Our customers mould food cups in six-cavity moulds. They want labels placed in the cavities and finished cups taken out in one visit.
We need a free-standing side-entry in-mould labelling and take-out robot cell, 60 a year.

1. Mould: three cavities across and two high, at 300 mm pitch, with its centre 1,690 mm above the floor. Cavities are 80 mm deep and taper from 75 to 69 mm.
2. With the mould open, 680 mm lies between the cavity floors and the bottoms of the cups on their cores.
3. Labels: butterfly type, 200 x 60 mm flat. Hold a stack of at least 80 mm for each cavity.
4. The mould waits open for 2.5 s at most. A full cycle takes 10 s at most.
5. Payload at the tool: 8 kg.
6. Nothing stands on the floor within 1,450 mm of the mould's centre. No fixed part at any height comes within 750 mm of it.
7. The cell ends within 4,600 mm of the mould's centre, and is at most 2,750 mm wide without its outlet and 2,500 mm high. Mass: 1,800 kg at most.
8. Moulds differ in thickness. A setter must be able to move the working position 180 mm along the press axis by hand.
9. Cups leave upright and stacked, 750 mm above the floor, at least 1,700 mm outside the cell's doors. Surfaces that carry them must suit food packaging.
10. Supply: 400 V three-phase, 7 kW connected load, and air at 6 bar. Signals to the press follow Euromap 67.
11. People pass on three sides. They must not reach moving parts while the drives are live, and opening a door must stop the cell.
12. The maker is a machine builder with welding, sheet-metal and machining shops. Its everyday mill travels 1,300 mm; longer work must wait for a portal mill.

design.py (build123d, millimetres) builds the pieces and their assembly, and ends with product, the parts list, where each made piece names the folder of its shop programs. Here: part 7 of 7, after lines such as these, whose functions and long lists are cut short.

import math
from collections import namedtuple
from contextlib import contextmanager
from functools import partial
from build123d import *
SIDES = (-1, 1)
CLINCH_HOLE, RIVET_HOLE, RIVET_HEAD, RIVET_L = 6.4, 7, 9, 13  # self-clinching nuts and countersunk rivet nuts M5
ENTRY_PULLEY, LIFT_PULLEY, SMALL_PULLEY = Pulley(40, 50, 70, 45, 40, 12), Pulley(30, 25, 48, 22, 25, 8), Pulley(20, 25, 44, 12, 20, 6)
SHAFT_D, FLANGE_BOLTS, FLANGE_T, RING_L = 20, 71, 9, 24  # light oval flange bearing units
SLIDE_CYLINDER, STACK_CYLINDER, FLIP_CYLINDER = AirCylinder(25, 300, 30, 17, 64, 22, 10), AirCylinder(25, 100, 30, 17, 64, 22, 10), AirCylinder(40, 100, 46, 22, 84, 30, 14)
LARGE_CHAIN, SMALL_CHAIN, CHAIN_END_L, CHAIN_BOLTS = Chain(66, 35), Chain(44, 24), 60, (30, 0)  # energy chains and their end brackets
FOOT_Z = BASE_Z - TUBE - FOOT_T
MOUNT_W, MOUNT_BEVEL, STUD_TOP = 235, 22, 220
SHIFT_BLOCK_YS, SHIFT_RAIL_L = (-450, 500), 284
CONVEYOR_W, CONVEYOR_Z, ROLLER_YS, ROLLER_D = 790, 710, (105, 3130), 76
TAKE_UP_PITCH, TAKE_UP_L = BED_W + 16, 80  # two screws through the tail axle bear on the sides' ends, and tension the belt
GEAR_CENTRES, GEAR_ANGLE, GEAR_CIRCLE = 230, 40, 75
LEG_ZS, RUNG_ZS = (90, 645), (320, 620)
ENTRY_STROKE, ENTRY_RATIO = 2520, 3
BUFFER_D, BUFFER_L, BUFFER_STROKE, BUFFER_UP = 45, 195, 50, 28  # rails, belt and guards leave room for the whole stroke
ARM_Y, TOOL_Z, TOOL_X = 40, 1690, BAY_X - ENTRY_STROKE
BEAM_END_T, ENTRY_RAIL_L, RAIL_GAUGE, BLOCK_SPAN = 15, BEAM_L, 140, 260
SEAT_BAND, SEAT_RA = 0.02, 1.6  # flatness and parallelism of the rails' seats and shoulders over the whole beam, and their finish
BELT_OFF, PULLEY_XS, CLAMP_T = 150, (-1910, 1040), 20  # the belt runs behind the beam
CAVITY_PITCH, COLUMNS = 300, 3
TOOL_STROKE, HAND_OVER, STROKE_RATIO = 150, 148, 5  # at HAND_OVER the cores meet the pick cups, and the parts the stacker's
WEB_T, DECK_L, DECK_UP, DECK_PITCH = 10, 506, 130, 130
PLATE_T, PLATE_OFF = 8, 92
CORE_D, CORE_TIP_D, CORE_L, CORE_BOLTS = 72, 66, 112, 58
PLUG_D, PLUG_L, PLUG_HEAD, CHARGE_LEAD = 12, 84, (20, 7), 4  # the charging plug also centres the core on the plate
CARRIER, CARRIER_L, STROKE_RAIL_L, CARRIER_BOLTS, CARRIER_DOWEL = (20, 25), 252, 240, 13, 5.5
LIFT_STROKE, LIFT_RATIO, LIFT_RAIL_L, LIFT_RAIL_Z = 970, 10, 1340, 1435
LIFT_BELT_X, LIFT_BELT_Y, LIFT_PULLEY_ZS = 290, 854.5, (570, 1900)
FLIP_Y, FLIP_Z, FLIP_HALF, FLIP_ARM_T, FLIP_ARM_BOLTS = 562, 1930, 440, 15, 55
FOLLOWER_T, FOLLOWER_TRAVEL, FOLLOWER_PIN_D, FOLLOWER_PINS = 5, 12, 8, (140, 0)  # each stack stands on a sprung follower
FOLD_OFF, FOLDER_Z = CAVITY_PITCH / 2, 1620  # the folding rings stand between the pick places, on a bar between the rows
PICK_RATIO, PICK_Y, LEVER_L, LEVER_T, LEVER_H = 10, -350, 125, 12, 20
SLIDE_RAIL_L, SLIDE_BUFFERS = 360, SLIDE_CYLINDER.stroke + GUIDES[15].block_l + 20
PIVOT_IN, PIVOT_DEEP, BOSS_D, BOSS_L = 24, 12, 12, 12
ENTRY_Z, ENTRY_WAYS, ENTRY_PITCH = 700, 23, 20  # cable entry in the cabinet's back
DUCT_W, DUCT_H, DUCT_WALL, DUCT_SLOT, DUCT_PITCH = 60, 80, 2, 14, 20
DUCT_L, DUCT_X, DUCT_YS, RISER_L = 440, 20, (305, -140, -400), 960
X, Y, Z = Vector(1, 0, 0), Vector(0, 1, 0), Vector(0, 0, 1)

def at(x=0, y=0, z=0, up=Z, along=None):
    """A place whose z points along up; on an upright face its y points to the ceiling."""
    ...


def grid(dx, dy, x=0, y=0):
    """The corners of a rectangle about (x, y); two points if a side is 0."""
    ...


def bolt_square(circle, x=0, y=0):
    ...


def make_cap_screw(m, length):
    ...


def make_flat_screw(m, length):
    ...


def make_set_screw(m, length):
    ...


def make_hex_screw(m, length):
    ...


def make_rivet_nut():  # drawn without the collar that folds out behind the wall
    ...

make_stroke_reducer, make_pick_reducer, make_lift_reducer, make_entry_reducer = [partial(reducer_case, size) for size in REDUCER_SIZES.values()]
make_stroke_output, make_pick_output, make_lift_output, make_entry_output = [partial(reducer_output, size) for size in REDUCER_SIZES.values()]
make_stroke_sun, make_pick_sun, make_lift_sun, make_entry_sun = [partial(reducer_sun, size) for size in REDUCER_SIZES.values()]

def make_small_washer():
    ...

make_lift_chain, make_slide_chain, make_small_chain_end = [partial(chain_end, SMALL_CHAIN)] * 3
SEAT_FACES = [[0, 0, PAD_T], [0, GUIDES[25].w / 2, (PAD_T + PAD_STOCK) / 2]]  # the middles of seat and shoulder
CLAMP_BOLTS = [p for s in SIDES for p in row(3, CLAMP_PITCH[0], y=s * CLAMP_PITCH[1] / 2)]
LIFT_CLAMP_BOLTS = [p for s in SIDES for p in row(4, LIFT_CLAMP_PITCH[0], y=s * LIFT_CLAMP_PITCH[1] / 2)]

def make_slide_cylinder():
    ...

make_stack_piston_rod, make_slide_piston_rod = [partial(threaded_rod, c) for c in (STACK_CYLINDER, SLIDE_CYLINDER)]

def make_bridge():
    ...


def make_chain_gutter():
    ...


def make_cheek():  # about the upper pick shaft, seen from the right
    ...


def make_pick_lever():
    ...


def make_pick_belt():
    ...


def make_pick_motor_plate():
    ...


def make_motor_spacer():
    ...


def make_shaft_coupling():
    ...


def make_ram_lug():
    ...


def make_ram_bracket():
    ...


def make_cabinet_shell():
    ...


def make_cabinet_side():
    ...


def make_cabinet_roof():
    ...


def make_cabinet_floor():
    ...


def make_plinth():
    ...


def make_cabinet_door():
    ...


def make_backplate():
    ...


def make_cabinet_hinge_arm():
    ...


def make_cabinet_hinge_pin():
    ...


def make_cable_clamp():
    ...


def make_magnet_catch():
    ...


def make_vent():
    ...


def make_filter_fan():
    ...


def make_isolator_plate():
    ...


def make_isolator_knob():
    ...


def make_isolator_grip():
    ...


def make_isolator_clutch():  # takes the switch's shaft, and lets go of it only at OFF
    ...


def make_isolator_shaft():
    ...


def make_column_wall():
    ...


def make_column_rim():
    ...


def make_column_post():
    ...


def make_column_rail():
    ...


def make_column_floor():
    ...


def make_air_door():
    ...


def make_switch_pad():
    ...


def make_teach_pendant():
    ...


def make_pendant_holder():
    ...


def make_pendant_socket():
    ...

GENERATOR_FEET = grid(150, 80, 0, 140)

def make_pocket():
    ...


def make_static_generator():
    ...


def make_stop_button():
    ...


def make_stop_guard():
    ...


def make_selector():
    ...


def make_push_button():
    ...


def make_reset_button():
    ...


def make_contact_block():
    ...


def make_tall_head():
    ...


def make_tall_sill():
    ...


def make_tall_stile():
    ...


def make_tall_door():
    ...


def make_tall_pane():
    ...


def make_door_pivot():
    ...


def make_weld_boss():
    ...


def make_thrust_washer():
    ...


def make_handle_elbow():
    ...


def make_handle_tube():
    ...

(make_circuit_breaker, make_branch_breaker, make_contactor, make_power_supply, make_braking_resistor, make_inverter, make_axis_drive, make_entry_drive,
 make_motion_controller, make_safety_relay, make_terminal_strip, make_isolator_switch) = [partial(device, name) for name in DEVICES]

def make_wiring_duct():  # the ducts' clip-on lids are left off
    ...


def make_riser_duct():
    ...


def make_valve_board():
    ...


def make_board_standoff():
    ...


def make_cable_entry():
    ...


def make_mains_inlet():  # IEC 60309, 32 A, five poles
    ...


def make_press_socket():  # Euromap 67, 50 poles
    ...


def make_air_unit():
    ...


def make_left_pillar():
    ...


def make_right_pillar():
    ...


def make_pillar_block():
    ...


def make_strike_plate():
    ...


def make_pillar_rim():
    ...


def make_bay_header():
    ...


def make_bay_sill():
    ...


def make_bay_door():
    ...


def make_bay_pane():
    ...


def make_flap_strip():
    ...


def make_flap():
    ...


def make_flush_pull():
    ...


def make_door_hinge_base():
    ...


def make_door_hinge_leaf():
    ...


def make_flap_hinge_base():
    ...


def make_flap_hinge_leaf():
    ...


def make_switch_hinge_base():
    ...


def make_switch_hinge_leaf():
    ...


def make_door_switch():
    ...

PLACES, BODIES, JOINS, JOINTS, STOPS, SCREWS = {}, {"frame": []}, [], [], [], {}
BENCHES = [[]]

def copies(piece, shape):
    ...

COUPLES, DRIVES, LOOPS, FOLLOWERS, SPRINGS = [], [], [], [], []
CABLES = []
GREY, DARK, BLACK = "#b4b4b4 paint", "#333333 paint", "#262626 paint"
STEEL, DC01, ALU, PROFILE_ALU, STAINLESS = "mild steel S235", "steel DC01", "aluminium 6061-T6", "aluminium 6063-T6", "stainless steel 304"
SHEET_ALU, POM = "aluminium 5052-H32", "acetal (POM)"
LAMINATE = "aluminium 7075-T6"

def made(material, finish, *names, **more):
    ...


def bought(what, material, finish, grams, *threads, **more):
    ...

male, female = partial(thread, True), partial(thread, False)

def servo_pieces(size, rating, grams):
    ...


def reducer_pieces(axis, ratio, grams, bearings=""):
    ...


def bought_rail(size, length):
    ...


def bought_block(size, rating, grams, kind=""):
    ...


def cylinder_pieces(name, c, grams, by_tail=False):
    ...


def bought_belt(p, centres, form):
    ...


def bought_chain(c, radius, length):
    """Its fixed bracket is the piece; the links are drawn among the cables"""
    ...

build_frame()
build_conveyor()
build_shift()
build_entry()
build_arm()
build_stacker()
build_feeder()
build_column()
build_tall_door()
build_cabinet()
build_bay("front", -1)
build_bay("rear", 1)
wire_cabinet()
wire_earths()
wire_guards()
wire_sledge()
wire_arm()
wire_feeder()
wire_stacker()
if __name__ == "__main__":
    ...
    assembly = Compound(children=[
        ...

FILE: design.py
        *copies("Pick lever", make_pick_lever()),  # Pick lever
        *copies("Cheek", make_cheek()),  # Cheek
        *copies("Pick belt", make_pick_belt()),  # Pick belt
        *copies("Bridge", make_bridge()),  # Bridge
        *copies("Ram lug", make_ram_lug()),  # Ram lug
        *copies("Small washer", make_small_washer()),  # Small washer
        *copies("Shaft coupling", make_shaft_coupling()),  # Shaft coupling
        *copies("Motor spacer", make_motor_spacer()),  # Motor spacer
        *copies("Pick motor plate", make_pick_motor_plate()),  # Pick motor plate
        *copies("Pick reducer", make_pick_reducer()),  # Pick reducer
        *copies("Pick output", make_pick_output()),  # Pick output
        *copies("Pick sun", make_pick_sun()),  # Pick sun
        *copies("Chain gutter", make_chain_gutter()),  # Chain gutter
        *copies("Slide chain", make_slide_chain()),  # Slide chain
        *copies("Slide cylinder", make_slide_cylinder()),  # Slide cylinder
        *copies("Slide piston rod", make_slide_piston_rod()),  # Slide piston rod
        *copies("Ram bracket", make_ram_bracket()),  # Ram bracket
        *copies("Column wall", make_column_wall()),  # Column wall
        *copies("Column floor", make_column_floor()),  # Column floor
        *copies("Column post", make_column_post()),  # Column post
        *copies("Column rail", make_column_rail()),  # Column rail
        *copies("Column rim", make_column_rim()),  # Column rim
        *copies("Pocket", make_pocket()),  # Pocket
        *copies("Static generator", make_static_generator()),  # Static generator
        *copies("Switch pad", make_switch_pad()),  # Switch pad
        *copies("Door switch", make_door_switch()),  # Door switch
        *copies("Pendant socket", make_pendant_socket()),  # Pendant socket
        *copies("Stop guard", make_stop_guard()),  # Stop guard
        *copies("Stop button", make_stop_button()),  # Stop button
        *copies("Contact block", make_contact_block()),  # Contact block
        *copies("Selector", make_selector()),  # Selector
        *copies("Reset button", make_reset_button()),  # Reset button
        *copies("Push button", make_push_button()),  # Push button
        *copies("Air unit", make_air_unit()),  # Air unit
        *copies("Air door", make_air_door()),  # Air door
        *copies("Strike plate", make_strike_plate()),  # Strike plate
        *copies("Flush pull", make_flush_pull()),  # Flush pull
        *copies("Flap hinge base", make_flap_hinge_base()),  # Flap hinge base
        *copies("Flap hinge leaf", make_flap_hinge_leaf()),  # Flap hinge leaf
        *copies("Pendant holder", make_pendant_holder()),  # Pendant holder
        *copies("Teach pendant", make_teach_pendant()),  # Teach pendant
        *copies("Tall sill", make_tall_sill()),  # Tall sill
        *copies("Tall stile", make_tall_stile()),  # Tall stile
        *copies("Tall head", make_tall_head()),  # Tall head
        *copies("Weld boss", make_weld_boss()),  # Weld boss
        *copies("Rivet nut", make_rivet_nut()),  # Rivet nut
        *copies("Tall door", make_tall_door()),  # Tall door
        *copies("Tall pane", make_tall_pane()),  # Tall pane
        *copies("Handle tube", make_handle_tube()),  # Handle tube
        *copies("Handle elbow", make_handle_elbow()),  # Handle elbow
        *copies("Thrust washer", make_thrust_washer()),  # Thrust washer
        *copies("Door pivot", make_door_pivot()),  # Door pivot
        *copies("Cabinet shell", make_cabinet_shell()),  # Cabinet shell
        *copies("Cabinet side", make_cabinet_side()),  # Cabinet side
        *copies("Cable clamp", make_cable_clamp()),  # Cable clamp
        *copies("Cabinet floor", make_cabinet_floor()),  # Cabinet floor
        *copies("Cabinet roof", make_cabinet_roof()),  # Cabinet roof
        *copies("Plinth", make_plinth()),  # Plinth
        *copies("Cabinet hinge arm", make_cabinet_hinge_arm()),  # Cabinet hinge arm
        *copies("Backplate", make_backplate()),  # Backplate
        *copies("Board standoff", make_board_standoff()),  # Board standoff
        *copies("Circuit breaker", make_circuit_breaker()),  # Circuit breaker
        *copies("Branch breaker", make_branch_breaker()),  # Branch breaker
        *copies("Contactor", make_contactor()),  # Contactor
        *copies("Power supply", make_power_supply()),  # Power supply
        *copies("Braking resistor", make_braking_resistor()),  # Braking resistor
        *copies("Inverter", make_inverter()),  # Inverter
        *copies("Axis drive", make_axis_drive()),  # Axis drive
        *copies("Entry drive", make_entry_drive()),  # Entry drive
        *copies("Motion controller", make_motion_controller()),  # Motion controller
        *copies("Safety relay", make_safety_relay()),  # Safety relay
        *copies("Terminal strip", make_terminal_strip()),  # Terminal strip
        *copies("Isolator switch", make_isolator_switch()),  # Isolator switch
        *copies("Isolator shaft", make_isolator_shaft()),  # Isolator shaft
        *copies("Wiring duct", make_wiring_duct()),  # Wiring duct
        *copies("Riser duct", make_riser_duct()),  # Riser duct
        *copies("Valve board", make_valve_board()),  # Valve board
        *copies("Cable entry", make_cable_entry()),  # Cable entry
        *copies("Mains inlet", make_mains_inlet()),  # Mains inlet
        *copies("Press socket", make_press_socket()),  # Press socket
        *copies("Magnet catch", make_magnet_catch()),  # Magnet catch
        *copies("Cabinet door", make_cabinet_door()),  # Cabinet door
        *copies("Cabinet hinge pin", make_cabinet_hinge_pin()),  # Cabinet hinge pin
        *copies("Filter fan", make_filter_fan()),  # Filter fan
        *copies("Vent", make_vent()),  # Vent
        *copies("Isolator plate", make_isolator_plate()),  # Isolator plate
        *copies("Isolator knob", make_isolator_knob()),  # Isolator knob
        *copies("Isolator grip", make_isolator_grip()),  # Isolator grip
        *copies("Isolator clutch", make_isolator_clutch()),  # Isolator clutch
        *copies("Bay sill", make_bay_sill()),  # Bay sill
        *copies("Left pillar", make_left_pillar()),  # Left pillar
        *copies("Pillar block", make_pillar_block()),  # Pillar block
        *copies("Pillar rim", make_pillar_rim()),  # Pillar rim
        *copies("Right pillar", make_right_pillar()),  # Right pillar
        *copies("Bay header", make_bay_header()),  # Bay header
        *copies("Flap strip", make_flap_strip()),  # Flap strip
        *copies("Bay door", make_bay_door()),  # Bay door
        *copies("Bay pane", make_bay_pane()),  # Bay pane
        *copies("Door hinge base", make_door_hinge_base()),  # Door hinge base
        *copies("Door hinge leaf", make_door_hinge_leaf()),  # Door hinge leaf
        *copies("Flap", make_flap()),  # Flap
        *copies("Switch hinge base", make_switch_hinge_base()),  # Switch hinge base
        *copies("Switch hinge leaf", make_switch_hinge_leaf()),  # Switch hinge leaf
        *copies("Cap screw M3x6", make_cap_screw(3, 6)),  # Cap screw M3x6
        *copies("Cap screw M4x14", make_cap_screw(4, 14)),  # Cap screw M4x14
        *copies("Cap screw M4x16", make_cap_screw(4, 16)),  # Cap screw M4x16

        *copies("Cap screw M4x20", make_cap_screw(4, 20)),  # Cap screw M4x20
        *copies("Cap screw M5x8", make_cap_screw(5, 8)),  # Cap screw M5x8
        *copies("Cap screw M5x10", make_cap_screw(5, 10)),  # Cap screw M5x10
        *copies("Cap screw M5x12", make_cap_screw(5, 12)),  # Cap screw M5x12
        *copies("Cap screw M5x16", make_cap_screw(5, 16)),  # Cap screw M5x16
        *copies("Cap screw M5x20", make_cap_screw(5, 20)),  # Cap screw M5x20
        *copies("Cap screw M5x25", make_cap_screw(5, 25)),  # Cap screw M5x25
        *copies("Cap screw M5x30", make_cap_screw(5, 30)),  # Cap screw M5x30
        *copies("Cap screw M5x50", make_cap_screw(5, 50)),  # Cap screw M5x50
        *copies("Cap screw M6x12", make_cap_screw(6, 12)),  # Cap screw M6x12
        *copies("Cap screw M6x16", make_cap_screw(6, 16)),  # Cap screw M6x16
        *copies("Cap screw M6x18", make_cap_screw(6, 18)),  # Cap screw M6x18
        *copies("Cap screw M6x20", make_cap_screw(6, 20)),  # Cap screw M6x20
        *copies("Cap screw M6x25", make_cap_screw(6, 25)),  # Cap screw M6x25
        *copies("Cap screw M6x30", make_cap_screw(6, 30)),  # Cap screw M6x30
        *copies("Cap screw M6x45", make_cap_screw(6, 45)),  # Cap screw M6x45
        *copies("Cap screw M6x50", make_cap_screw(6, 50)),  # Cap screw M6x50
        *copies("Cap screw M6x80", make_cap_screw(6, 80)),  # Cap screw M6x80
        *copies("Cap screw M6x90", make_cap_screw(6, 90)),  # Cap screw M6x90
        *copies("Cap screw M8x12", make_cap_screw(8, 12)),  # Cap screw M8x12
        *copies("Cap screw M8x20", make_cap_screw(8, 20)),  # Cap screw M8x20
        *copies("Cap screw M8x25", make_cap_screw(8, 25)),  # Cap screw M8x25
        *copies("Cap screw M8x30", make_cap_screw(8, 30)),  # Cap screw M8x30
        *copies("Cap screw M8x35", make_cap_screw(8, 35)),  # Cap screw M8x35
        *copies("Cap screw M8x50", make_cap_screw(8, 50)),  # Cap screw M8x50
        *copies("Cap screw M8x60", make_cap_screw(8, 60)),  # Cap screw M8x60
        *copies("Cap screw M8x140", make_cap_screw(8, 140)),  # Cap screw M8x140
        *copies("Cap screw M12x30", make_cap_screw(12, 30)),  # Cap screw M12x30
        *copies("Cap screw M12x40", make_cap_screw(12, 40)),  # Cap screw M12x40
        *copies("Cap screw M12x45", make_cap_screw(12, 45)),  # Cap screw M12x45
        *copies("Cap screw M12x60", make_cap_screw(12, 60)),  # Cap screw M12x60
        *copies("Cap screw M12x65", make_cap_screw(12, 65)),  # Cap screw M12x65
        *copies("Flat screw M4x35", make_flat_screw(4, 35)),  # Flat screw M4x35
        *copies("Flat screw M5x12", make_flat_screw(5, 12)),  # Flat screw M5x12
        *copies("Flat screw M5x16", make_flat_screw(5, 16)),  # Flat screw M5x16
        *copies("Flat screw M5x40", make_flat_screw(5, 40)),  # Flat screw M5x40
        *copies("Flat screw M6x45", make_flat_screw(6, 45)),  # Flat screw M6x45
        *copies("Hex screw M8x80", make_hex_screw(8, 80)),  # Hex screw M8x80
        *copies("Hex screw M10x60", make_hex_screw(10, 60)),  # Hex screw M10x60
        *copies("Set screw M5x5", make_set_screw(5, 5)),  # Set screw M5x5
        *copies("Set screw M6x10", make_set_screw(6, 10)),  # Set screw M6x10
        *copies("Set screw M6x12", make_set_screw(6, 12)),  # Set screw M6x12
    ])

    product = {
        "name": "Side-entry in-mould labelling robot",
        "yearly": 60,
        "pieces": {
            **servo_pieces("Small", "400 W 1.27 N m", 1400),
            **servo_pieces("Lift", "750 W 2.39 N m with 24 V spring-applied brake 3.2 N m", 3500),
            **servo_pieces("Entry", "4.5 kW 14.3 N m with 24 V spring-applied brake 24 N m", 23000),
            **reducer_pieces("Stroke", STROKE_RATIO, 900),
            **reducer_pieces("Pick", PICK_RATIO, 900),
            **reducer_pieces("Lift", LIFT_RATIO, 3500, ", taper roller output for 4800 N radial"),
            **reducer_pieces("Entry", ENTRY_RATIO, 18000),
            "Large block": bought_block(25, 26.5, 510),
            "Entry block": bought_block(25, 26.5, 510, ", high-speed type for 10 m/s"),
            "Medium block": bought_block(20, 17.8, 300),
            "Small block": bought_block(15, 11.4, 180),
            "Buffer": bought("urethane stop buffer 20 x 25, stud M6", "steel and urethane", "black plastic", 18, male(6, 0, -10)),
            "Small pulley": bought("timing pulley AT10, 20 teeth, 25 mm belt, bore 20, keyway", "aluminium", "aluminium", 250, female(6, 10, 22, [(0, SMALL_PULLEY.hub_l / 2)], at(up=-Y))),
            "Parallel key": bought("parallel key DIN6885 A 6 x 6 x 20, steel C45", "steel C45", "bright steel", 5.29),
            **made(STEEL, "zinc steel", "Stop post"),
            **made(STEEL, "#606060 paint", "Jack block"),
            "Lock nut": {"bought": "ISO4032 M10"},
            "Bearing inner ring": {"bought": "BEARING 6204"},
            "Bearing outer ring": {"bought": "BEARING 6204"},
            "Bore circlip": bought("bore circlip DIN 472 47 x 1.75, groove 49.5 x 1.85", "spring steel", "blackened steel", 6.5, flexible=True),
            "Plain washer": {"bought": "ISO7089 M12"},
            "Small washer": {"bought": "ISO7089 M4"},
            "Wide washer": bought("wide washer ISO 7093 M6", "steel", "zinc steel", 2.8),
            "Flange housing": bought("oval flanged ball bearing unit KFL004, shaft 20, sealed", "zinc", "zinc steel", 130),
            "Flange insert": bought("oval flanged ball bearing unit KFL004, shaft 20, sealed", "bearing steel", "ground steel", 70, female(5, 10, 15, [(0, RING_L - 4)], at(up=-Y))),
            "Cylinder nut": bought("mounting nut M22 x 1.5", "steel", "zinc steel", 24, female(22, 0, 8, pitch=1.5)),
            "Rod nut": {"bought": "ISO4035 M10x1.25"},
            "White cup": bought("vacuum suction cup 40 mm, flat, white silicone declared for food contact, M6 male, 42 N", "aluminium and silicone", "white plastic", 12, male(6, 0, -6)),
            "Clear cup": bought("vacuum suction cup 20 mm, flat, clear silicone declared for food contact, M6 male with flow check valve, 12 N", "aluminium and silicone", "clear", 6, male(6, 0, -6)),
            "Vacuum tee": bought("push-in branch tee, 6 mm tube, long stud M6", "brass", "black plastic", 14, male(6, 0, -16)),
            "Vacuum elbow": bought("push-in elbow, 6 mm tube, long stud M6", "brass", "black plastic", 12, male(6, 0, -16)),
            "Hammer nut": bought("hammer nut for slot 10, M6, stops at a quarter turn", "steel", "zinc steel", 8, female(6, 2.5, -6)),
            "Entry chain": bought_chain(LARGE_CHAIN, 100, 1750),
            "Lift chain": bought_chain(SMALL_CHAIN, 75, 800),
            "Slide chain": bought_chain(SMALL_CHAIN, 75, 450),
            "Large chain end": bought("end bracket for energy chain 66 x 35, with strain relief", "PA6-GF30", "black plastic", 40),
            "Small chain end": bought("end bracket for energy chain 44 x 24, with strain relief", "PA6-GF30", "black plastic", 25),
            "Earth screw": bought("earthing screw M5 x 8 with toothed washer and ring lug", "steel", "blackened steel", 6, male(5, 0, -8)),
            **made(STEEL, GREY, "Side tube", "End tube", "Front tube", "Middle tube", "Rear tube", "Cross tube", "Upright", "Deck tube", "Tube cap", "Deck cap", "Foot plate", "Gusset", "Rail pad", "Screw shelf"),
            "Mount pad": bought("levelling machine mount 235 square, M24, 20 kN", "cast iron", BLACK, 7200),
            "Mount stud": bought("levelling machine mount 235 square, M24, 20 kN", "steel", "zinc steel", 600, male(24, FOOT_Z, STUD_TOP - 12)),
            "Mount nut": {"bought": "ISO4032 M24"},
            **made(PROFILE_ALU, "#ecebe6 anodised aluminium", "Conveyor side", "Stand leg", "Stand rung", "Stand angle"),
            **made(ALU, "#e6e6dc anodised aluminium", "Tail plate", "Gearmotor plate"),
            **made(ALU, "anodised aluminium", "Head plate", "Guard spacer"),
            **made(STAINLESS, "stainless steel", "Conveyor bed", "Belt guard", "Roller tube", "Roller hub", "Roller shaft"),
            **made(SHEET_ALU, "anodised aluminium", "Outlet tunnel"),
            "Tail roller": bought("crowned conveyor roller 76 x 710 with sealed ball bearings, axle tapped M8 at its ends and across", "steel", "zinc steel", 4200),
            "Tail axle": bought("crowned conveyor roller 76 x 710 with sealed ball bearings, axle tapped M8 at its ends and across", "steel", "zinc steel", 1900,
                                *[female(8, s * CONVEYOR_W / 2, s * (CONVEYOR_W / 2 - 20)) for s in SIDES], female(8, SHAFT_D / 2, -SHAFT_D / 2, grid(0, TAKE_UP_PITCH), at(up=X))),
            "Conveyor belt": bought("endless food-grade conveyor belt 690 x 6290 x 2", "TPU", "#c8c8c4 plastic", 9500, flexible=True),
            "Conveyor drive belt": bought_belt(SMALL_PULLEY, GEAR_CENTRES, "endless"),
            "Gearmotor": bought("worm gear motor 400 V 180 W, 30:1, 47 rpm, 24 N m", "aluminium", "#a0a0a0 paint", 6400, female(6, 0, -14, bolt_square(GEAR_CIRCLE))),
            "Gearmotor shaft": bought("worm gear motor 400 V 180 W, 30:1, 47 rpm, 24 N m", "steel", "ground steel", 800),
            "Stand foot": bought("levelling foot 86, stud M12", "steel and PA6", "black plastic", 190, male(12, 38, LEG_ZS[0] + 28)),
            **made(STEEL, "#606060 paint", "Sledge bar", "Sledge tie", "Tie sleeve", "Nut lug", "Entry beam", "Rail seat", "Beam foot", "Beam end", "Entry idler plate", "Drive pad"),
            **made(STEEL, GREY, "Drive shelf", "Drive plate"),
            **made(DC01, GREY, "Cable tray", "Chain gutter"),
            **made(STEEL, "zinc steel", "Striker", "Chain stand"),
            **made(ALU, "anodised aluminium", "Screw support", "Belt spacer", "Carriage"),
            **made("steel C45", "blackened steel", "Entry axle", "Lift axle"),
            "Shift rail": bought_rail(25, SHIFT_RAIL_L),
            "Entry rail": bought_rail(25, ENTRY_RAIL_L),
            "Lead screw": bought("lead screw Tr20x4 with flanged bronze nut, self-locking, journal 15", "steel", "steel", 1300),
            "Lead nut": bought("lead screw Tr20x4 with flanged bronze nut, self-locking, journal 15", "bronze", "bronze", 300),
            "Flanged bush": bought("flanged sintered bush 15 x 19 x 18", "sintered bronze", "bronze", 17),
            "Handwheel": bought("disc handwheel 120 with handle, bore 15", "aluminium", BLACK, 380, female(6, 7.5, 17.5, [(0, 12)], at(up=X))),
            "Clamp lever": bought("adjustable clamping lever M8 x 25 with brass tip, lever 63", "zinc", BLACK, 75, male(8, 0, 25)),
            "Entry buffer": bought(f"hydraulic safety shock absorber {BUFFER_D}, stroke {BUFFER_STROKE}, 1300 J, orifices for 6 m/s, with foot clamp", "steel", "blackened steel", 1700),
            "Entry pulley": bought("timing pulley AT10, 40 teeth, 50 mm belt, bore 40, keyway", "aluminium", "aluminium", 1850),
            "Entry idler": bought("timing idler pulley AT10, 40 teeth, 50 mm belt, bearing bore 47 with circlip groove", "aluminium", "aluminium", 1600),
            "Entry belt": bought_belt(ENTRY_PULLEY, PULLEY_XS[1] - PULLEY_XS[0], "open"),
            "Entry belt clamp": bought("belt clamp plate AT10, 50 wide, 220 long", "aluminium", "aluminium", 550, female(6, 0, -12, CLAMP_BOLTS)),
            "Grommet": bought("rubber grommet with relief sleeve for a 16 mm hole, 7 mm cable, 8 mm wall", "rubber EPDM", "black rubber", 4),
            "Dowel": {"bought": "ISO2338 6x24"},
            "Small dowel": {"bought": "ISO2338 4x16"},
            "Proximity switch": bought("flat inductive proximity switch 40 x 40 x 10, 24 V, 8 mm", "PBT", "black plastic", 40),
            "Sensor hub": bought("sensor distribution box, 6 x M12, 24 V", "PBT", "black plastic", 220),
            "Valve island": bought("valve island, four 5/2 double solenoid valves 24 V 1 W, one with a pressure regulator, six sensor inputs", "aluminium", "aluminium", 1500),
            "Ejector bank": bought("bank of five vacuum ejectors on EtherCAT, 24 V 12 W, each with suction valve, blow-off valve and vacuum switch", "aluminium", "dark grey plastic", 1500),
            **made(LAMINATE, "#2a2a2a anodised aluminium", "Arm side", "Label plate", "Takeout plate", "Stroke stop"),
            **made(ALU, "#2a2a2a anodised aluminium", "Arm foot", "Arm web", "Root rib", "Guide deck", "Bulkhead", "Rail carrier", "Stop yoke", "Core pad"),
            **made(ALU, "anodised aluminium", "Takeout stem"),
            **made("steel C45", "blackened steel", "Pinion", "Rack"),
            **made(POM, "black plastic", "Dummy core", "Folding ring"),
            **made(POM, "black plastic", "Core sleeve"),  # the carbon-filled, dissipative grade
            **made("rubber NBR", "black rubber", "Stop pad"),
            "Backer stud": bought("cam follower KR22, stud M10, sealed", "bearing steel", "blackened steel", 25, male(10, 0, -WEB_T - 11)),
            "Backer ring": bought("cam follower KR22, stud M10, sealed", "bearing steel", "blackened steel", 20),
            **made("copper", "#e8a050 copper", "Star electrode"),
            **made("copper", "#262626 nickel", "Black electrode"),
            "Charge plug": bought("potted charging plug 30 kV with 100 megohm resistor, M4 contact and two lead sockets", "PBT", "black plastic", 18, female(4, PLUG_L, PLUG_L - 10)),
            "Stroke rail": {**bought_rail(15, STROKE_RAIL_L), "finish": "blackened steel"},
            "Bumper": bought("urethane stop buffer 15 x 12, stud M4", "steel and urethane", "black plastic", 5, male(4, 0, -6)),
            **made(PROFILE_ALU, "#787874 anodised aluminium", "Portal post", "Portal bar"),
            **made(ALU, "anodised aluminium", "Cross beam", "Lift motor plate", "Belt dog", "Buffer block"),
            **made(STEEL, "#606060 paint", "Lift idler plate"),
            **made(ALU, "#2a2a2a anodised aluminium", "Left flip arm", "Right flip arm", "Head bracket", "Stacker stem"),
            **made(STEEL, "zinc steel", "Lift slot bar", "Flip crank", "Pivot block"),
            **made(STAINLESS, "stainless steel", "Flip shaft", "Idler guard"),
            **made("PC", "clear", "Stacker head"),
            "Stem nut": {"bought": "ISO4035 M12x1"},
            "Lift rail": bought_rail(20, LIFT_RAIL_L),
            "Lift pulley": bought("timing pulley AT10, 30 teeth, 25 mm belt, bore 25, keyway", "aluminium", "aluminium", 560),
            "Lift idler": bought("timing idler pulley AT10, 30 teeth, 25 mm belt, bearing bore 47 with circlip groove", "aluminium", "aluminium", 450),
            "Lift belt": bought_belt(LIFT_PULLEY, LIFT_PULLEY_ZS[1] - LIFT_PULLEY_ZS[0], "open"),
            "Lift belt clamp": bought("belt clamp plate AT10, 25 wide, 200 long", "aluminium", "aluminium", 220, female(5, 0, -8, LIFT_CLAMP_BOLTS)),
            "Flip cylinder": bought("round air cylinder 40 x 100 with rod eye, pilot check valves and two 24 V reed switches, cushioned, 754 N at 6 bar", "aluminium", "aluminium", 560),
            "Flip piston rod": bought("round air cylinder 40 x 100 with rod eye, pilot check valves and two 24 V reed switches, cushioned, 754 N at 6 bar", "stainless steel", "chrome", 380),
            "Eye pin": bought("shoulder screw 12 x 16, M10, ISO 7379", "steel", "blackened steel", 39, male(10, 0, -16)),
            **made(PROFILE_ALU, "#787874 anodised aluminium", "Feeder post", "Feeder rung", "Feeder stringer", "Feeder strut", "Table arm", "Folder bar"),
            **made(ALU, "#787874 anodised aluminium", "Upper comb", "Lower comb", "Bridge", "Cheek", "Pick lever", "Pick motor plate", "Motor spacer", "Ram lug", "Label table", "Magazine pin"),
            **made(ALU, "#787874 anodised aluminium", "Follower", "Folder plate"),
            **made("spring steel", "steel", "Follower spring"),
            "Follower pin": bought("shoulder screw 8 x 30, M5, low head", "steel", "blackened steel", 16, male(5, 0, 0.5 - FOLLOWER_T)),
            **made(STAINLESS, "stainless steel", "Pick shaft", "Retaining tab"),
            **made("hardened shaft steel", "ground steel", "Stack rod"),
            **made(STEEL, "zinc steel", "Slide slot bar", "Ram bracket"),
            **cylinder_pieces("Stack", STACK_CYLINDER, 210),
            **cylinder_pieces("Slide", SLIDE_CYLINDER, 340, by_tail=True),
            "Slide rail": bought_rail(15, SLIDE_RAIL_L),
            "Retaining screw": bought("knurled thumb screw M5 x 10, low, head 14 x 4", "steel", "blackened steel", 6, male(5, 0, -10)),
            "Ball bush": bought("flanged linear ball bush 16, long, sealed", "bearing steel", "ground steel", 210),
            "Pick belt": bought_belt(SMALL_PULLEY, CAVITY_PITCH, "endless"),
            "Shaft coupling": bought("shaft coupling 38, bores 14 and 20 with keyways", "aluminium", "aluminium", 140, female(6, 10, 19, [(0, 47)], at(up=-Y))),
            **made(DC01, GREY, "Cabinet shell", "Cabinet side", "Cabinet roof", "Plinth", "Cabinet door", "Column wall", "Column rim", "Air door", "Pocket"),
            **made(STEEL, GREY, "Cabinet floor", "Column floor", "Column post", "Column rail", "Switch pad"),
            **made("galvanised steel DX51D", "zinc steel", "Backplate"),
            **made(STEEL, DARK, "Tall head", "Tall sill", "Tall stile"),
            **made(DC01, DARK, "Tall door"),
            **made("PC", "dark grey clear", "Tall pane"),
            "Vent": bought("cabinet outlet filter 190 x 190, clip-in", "ABS", "#c4c0ba plastic", 260),
            "Filter fan": bought("cabinet filter fan 190 x 190, clip-in, 24 V 8 W", "ABS", "#c4c0ba plastic", 700),
            "Isolator plate": bought("door-interlocking rotary handle for load isolator, 22 mm mount", "PA6", "#777777 plastic", 70, male(22, 0, -14, pitch=1.5)),
            "Isolator knob": bought("door-interlocking rotary handle for load isolator, 22 mm mount", "PA6", "#b8282c plastic", 30),
            "Isolator grip": bought("door-interlocking rotary handle for load isolator, 22 mm mount", "PA6", "#f0d830 plastic", 10),
            "Isolator clutch": bought("door coupling for isolator handle, holds the door shut at ON", "PA6", "black plastic", 45, female(22, 0, 14, pitch=1.5)),
            "Isolator switch": bought("load isolator switch, 3 poles, 400 V 32 A, with terminal covers and extension shaft", "PA6", "black plastic", 260),
            "Isolator shaft": bought("load isolator switch, 3 poles, 400 V 32 A, with terminal covers and extension shaft", "steel", "zinc steel", 100),
            "Teach pendant": bought("teach pendant 24 V 10 W with touch screen, stop button and three-position enabling switch", "ABS", "dark grey plastic", 1200),
            "Pendant holder": bought("wall holder for teach pendant", "ABS", "black plastic", 240),
            "Pendant socket": bought("round panel socket with plug, 17 poles, M22", "zinc", "zinc steel", 110, male(22, 0, -14, pitch=1.5)),
            "Static generator": bought("static charging generator 24 V 50 W, 18 kV, with keypad and trigger input", "steel", "#4c4c58 paint", 2800, female(5, 0, 12, GENERATOR_FEET)),
            "Stop button": bought("emergency stop operator 22 mm, 46 mm head, twist release", "PA6", "#d8303c plastic", 35, male(22, 2, -14, pitch=1.5)),
            "Stop guard": bought("guard for emergency stop 22 mm", "PA6", "#e0d020 plastic", 30),
            "Selector": bought("selector operator 22 mm, 2 positions, with legend holder", "PA6", "black plastic", 28, male(22, 0, -14, pitch=1.5)),
            "Reset button": bought("push button operator 22 mm, blue, with legend holder", "PA6", "#242c60 plastic", 22, male(22, 0, -14, pitch=1.5)),
            "Push button": bought("push button operator 22 mm, black, with legend holder", "PA6", "black plastic", 22, male(22, 0, -14, pitch=1.5)),
            "Contact block": bought("contact block with fixing ring 22 mm, 2 contacts, 24 V 3 A", "PA6", "grey plastic", 32, female(22, 0, 14, pitch=1.5)),
            "Door pivot": bought("shoulder screw 8 x 6, M6", "steel", "blackened steel", 9, male(6, 0, -11)),
            "Weld boss": bought("round weld nut M6, 12 x 12", "steel", "steel", 8, female(6, 0, BOSS_L)),
            "Thrust washer": bought("thrust washer 8 x 15 x 3", "sintered bronze", "bronze", 3),
            "Handle elbow": bought("tubular machine handle 34 x 500", "PA6-GF30", "#383838 plastic", 150, female(8, 0, 21)),
            "Handle tube": bought("tubular machine handle 34 x 500", "stainless steel", "#e4e4e4 paint", 450),
            "Cabinet hinge arm": bought("concealed weld-on lift-off cabinet hinge, pin 6", "steel", "steel", 95),
            "Cabinet hinge pin": bought("concealed weld-on lift-off cabinet hinge, pin 6", "steel", "steel", 50),
            "Earth stud": bought("weld-on earth stud M6 with ring lug, lock washer and nut", "steel", "zinc steel", 9),
            "Cable clamp": bought("self-adhesive cable clamp for 12 mm", "PA6", "black plastic", 5),
            "Magnet catch": bought("ferrite pot magnet catch 16 x 30, stud M5, 15 N", "steel", "zinc steel", 45, male(5, 0, -8)),
            "Circuit breaker": bought("circuit breaker, 3 poles, 400 V 25 A, curve C", "PA6", "light grey plastic", 350),
            "Branch breaker": bought("circuit breaker, 3 poles, 400 V 10 A, curve C", "PA6", "light grey plastic", 340),
            "Contactor": bought("contactor, 3 poles, 400 V 32 A, coil 24 V 5 W, mirror contact", "PA6", "grey plastic", 480),
            "Power supply": bought("power supply 400 V to 24 V, 20 A, 480 W", "aluminium", "aluminium", 1500),
            "Braking resistor": bought("braking resistor 40 ohm 500 W in an aluminium case, with thermostat", "aluminium", "aluminium", 1400),
            "Inverter": bought("frequency inverter 400 V 0.37 kW, with safe torque off", "PC", "dark grey plastic", 900),
            "Axis drive": bought("servo drive 400 V, 2.8 A, 8.4 A peak, with brake output and safe torque off", "PC", "dark grey plastic", 1400),
            "Entry drive": bought("servo drive 400 V, 12 A, 36 A peak, with brake output and safe torque off", "PC", "dark grey plastic", 4600),
            "Motion controller": bought("motion controller 24 V 20 W, EtherCAT, 32 inputs, 32 outputs", "PC", "grey plastic", 1100),
            "Safety relay": bought("programmable safety relay 24 V 8 W, two channels, with timed outputs and guard lock outputs", "PA6", "yellow plastic", 600),
            "Terminal strip": bought("terminal block on a rail, 48 ways, with 24 V fuses and earth terminals", "PA6", "grey plastic", 900),
            "Wiring duct": bought(f"slotted wiring duct {DUCT_W} x {DUCT_H}, {DUCT_L} long", "PVC", "grey plastic", 200),
            "Riser duct": bought(f"wiring duct {DUCT_W} x {DUCT_H}, {RISER_L} long", "PVC", "grey plastic", 650),
            **made("FR4", "green", "Valve board"),
            "Board standoff": {"bought": "STANDOFF M3x12"},
            "Cable entry": bought(f"cable entry plate with {ENTRY_WAYS} grommets and strain relief", "PA6", "black plastic", 320),
            "Mains inlet": bought("mains inlet IEC 60309, 400 V 32 A, five poles", "PA6", "red plastic", 260),
            "Press socket": bought("panel socket, 50 poles, Euromap 67", "aluminium", "grey paint", 280),
            "Air unit": bought("air service unit G1/4: filter, regulator, gauge and 24 V 2 W dump valve", "aluminium", "aluminium", 1700),
            **made(DC01, GREY, "Left pillar", "Right pillar", "Pillar rim", "Flap strip", "Flap"),
            **made(STEEL, DARK, "Bay sill", "Bay header", "Strike plate"),
            **made(STEEL, GREY, "Pillar block"),
            **made(DC01, DARK, "Bay door"),
            **made("PC", "dark grey clear", "Bay pane"),
            "Clinch nut": {"bought": "CLINCH M5"},
            "Hard clinch nut": {"bought": "CLINCH M5", "material": "hardened stainless steel", "finish": "stainless steel"},  # the grade for stainless sheet, to 90 HRB
            "Rivet nut": bought("blind rivet nut M5, countersunk head, sheet 1.5-4, steel", "steel", "zinc steel", 2, female(5, -RIVET_L / 2, -RIVET_L)),
            "Flush pull": bought("flush pull 60 x 132, clip-in", "ABS", "#606060 plastic", 40),
            "Door hinge base": bought("surface hinge 80 x 68, 180 deg", "zinc", "#404040 paint", 110),
            "Door hinge leaf": bought("surface hinge 80 x 68, 180 deg", "zinc", "#404040 paint", 100),
            "Flap hinge base": bought("torque hinge 60 x 130, 3 N m", "zinc", "#404040 paint", 140),
            "Flap hinge leaf": bought("torque hinge 60 x 130, 3 N m", "zinc", "#404040 paint", 80),
            "Switch hinge base": bought("safety switch hinge 60 x 130, 24 V, 2 channels", "zinc", "#404040 paint", 150),
            "Switch hinge leaf": bought("safety switch hinge 60 x 130, 24 V, 2 channels", "zinc", "#404040 paint", 80),
            "Door switch": bought("safety door switch 24 V 6 W, 2 channels, with monitored magnetic guard lock: 500 N locked, 30 N unlocked", "PBT", "black plastic", 380),
            **SCREWS,
        },
        # The dowel holes are drilled and reamed through both pieces while these are screwed together; the slip holes are opened afterwards.
        "tolerances": {"together": [["Arm side", "Arm foot"], ["Arm foot", "Carriage"]],
                       # Measured on the weldment as it stands on its feet: both seats lie in one common zone, parallel to the feet;
                       # the front shoulder is the master, and the rear one is parallel to it.
                       "Rail seat": {"datums": SEAT_FACES, "features": [{"at": face, "place": SEAT_BAND / 2, "ra": SEAT_RA} for face in SEAT_FACES]}},
        "bodies": BODIES,
        "joins": JOINS,
        "joints": JOINTS,
        "stops": STOPS,
        "order": BENCHES[0],
        "couples": COUPLES,
        "loops": LOOPS,
        "followers": FOLLOWERS,
        "springs": SPRINGS,
        "drives": DRIVES,
        "tools": [{"on": "Label plate-1", "at": [TOOL_X, ARM_Y - PLATE_OFF - PLATE_T - CORE_L, TOOL_Z], "payload_kg": 8}],
        # Rails:  400 V, three phases, 25 A: mains inlet > isolator > circuit breaker > two contactors in series > entry drive.
        #         Two 10 A branch breakers: one before the contactors for the power supply, one behind them for the axis drives and the inverter.
        #         24 V, 20 A: power supply > fused terminal strip > controller, pendant, drives' logic, two brakes, safety relay, six door locks,
        #         valve board, ejector bank, two fans, static generator; 11 A in all.
        #         Earth: mains inlet > earth terminals > a stud each on cabinet, door, column (way 20), beam (21) and frame (22);
        #         beam > energy chain > carriage > both tool plates; motors by their own cables.
        #         18 kV, 1 mA: static generator > screened lead in the energy chain > six charging plugs, each with its own resistor > stars and sleeves.
        #         Air, 6 bar: air unit > valve island > ejector bank.
        # Motors: a single cable to each carries power, encoder and brake. Entry (10 A, 30 A peak, 4 mm2): entry drive, way 9, with the braking resistor.
        #         Pick, lift and stroke (1.2 to 2.2 A, 6.6 A peak, 0.75 mm2): axis drives 1 to 3, ways 1 to 3. Entry and lift drives lift their 24 V brakes.
        #         Conveyor (0.6 A): inverter, way 0.
        # Inputs: three proximity switches > sensor hub > way 4; six reed switches > valve island > way 5; five vacuum switches > EtherCAT, way 8;
        #         pendant > way 10; selector and buttons > way 13; the press socket's cycle signals.
        # Valves: controller > valve board > way 6 > the valve island's eight coils, 42 mA each. EtherCAT, way 8 > suction and blow-off of the five ejectors:
        #         stacker, pick cups, core tips, core flanks, take-out cups. Way 17 triggers the charge for 0.2 s, with the cores in the mould.
        # Stop:   stop button (way 14), pendant's stop and enabling switch (19), bay doors and flaps (11, 12), tall door (15), air door (18),
        #         and the press's stop and gate contacts > safety relay, in two channels; its own stop contacts go back to the press.
        #         At once it orders a quick stop (0.2 s from full speed) and drops the dump valve (way 7) and the generator (16).
        #         After 0.4 s it cuts safe torque off on all five drives and both contactors, and the brakes fall in; after 1 s it unlocks the doors.
        "cables": CABLES,
        "show": [{"move": {"tool stroke": TOOL_STROKE, "label pick": -80, "stack lift": STACK_CYLINDER.stroke - 10}, "seconds": 0.6},  # labels into the mould, finished cups out of it
                 {"move": {"tool stroke": 0, "label slide": -SLIDE_CYLINDER.stroke}, "seconds": 0.8},
                 {"move": {"label pick": -90}, "seconds": 0.2},  # takes new labels
                 {"move": {"label pick": -80}, "seconds": 0.2},
                 {"move": {"entry": ENTRY_STROKE, "label slide": 0, "stacker lift": TOOL_Z - FLIP_Z}, "seconds": 1},
                 {"move": {"label pick": 0}, "seconds": 0.4},
                 {"move": {"tool stroke": HAND_OVER}, "seconds": 0.4},  # labels onto the cores, cups to the stacker
                 {"move": {"tool stroke": 0}, "seconds": 0.3},
                 {"move": {"entry": ENTRY_STROKE - FOLD_OFF}, "seconds": 0.2},
                 {"move": {"tool stroke": HAND_OVER}, "seconds": 0.3},  # the rings fold the wings round the cores
                 {"move": {"tool stroke": 0}, "seconds": 0.3},
                 {"move": {"entry": 0, "stacker flip": 90}, "seconds": 1},
                 {"move": {"stacker lift": -LIFT_STROKE}, "seconds": 0.8},  # stacks the cups on the conveyor
                 {"move": {"stacker lift": 0, "conveyor": 200}, "seconds": 0.8},
                 {"move": {"stacker flip": 0, "stack lift": 0, "conveyor": 360}, "seconds": 0.9}],
        "spec": {"grams": 1400000, "volts": 400, "watts": 7000},
    }
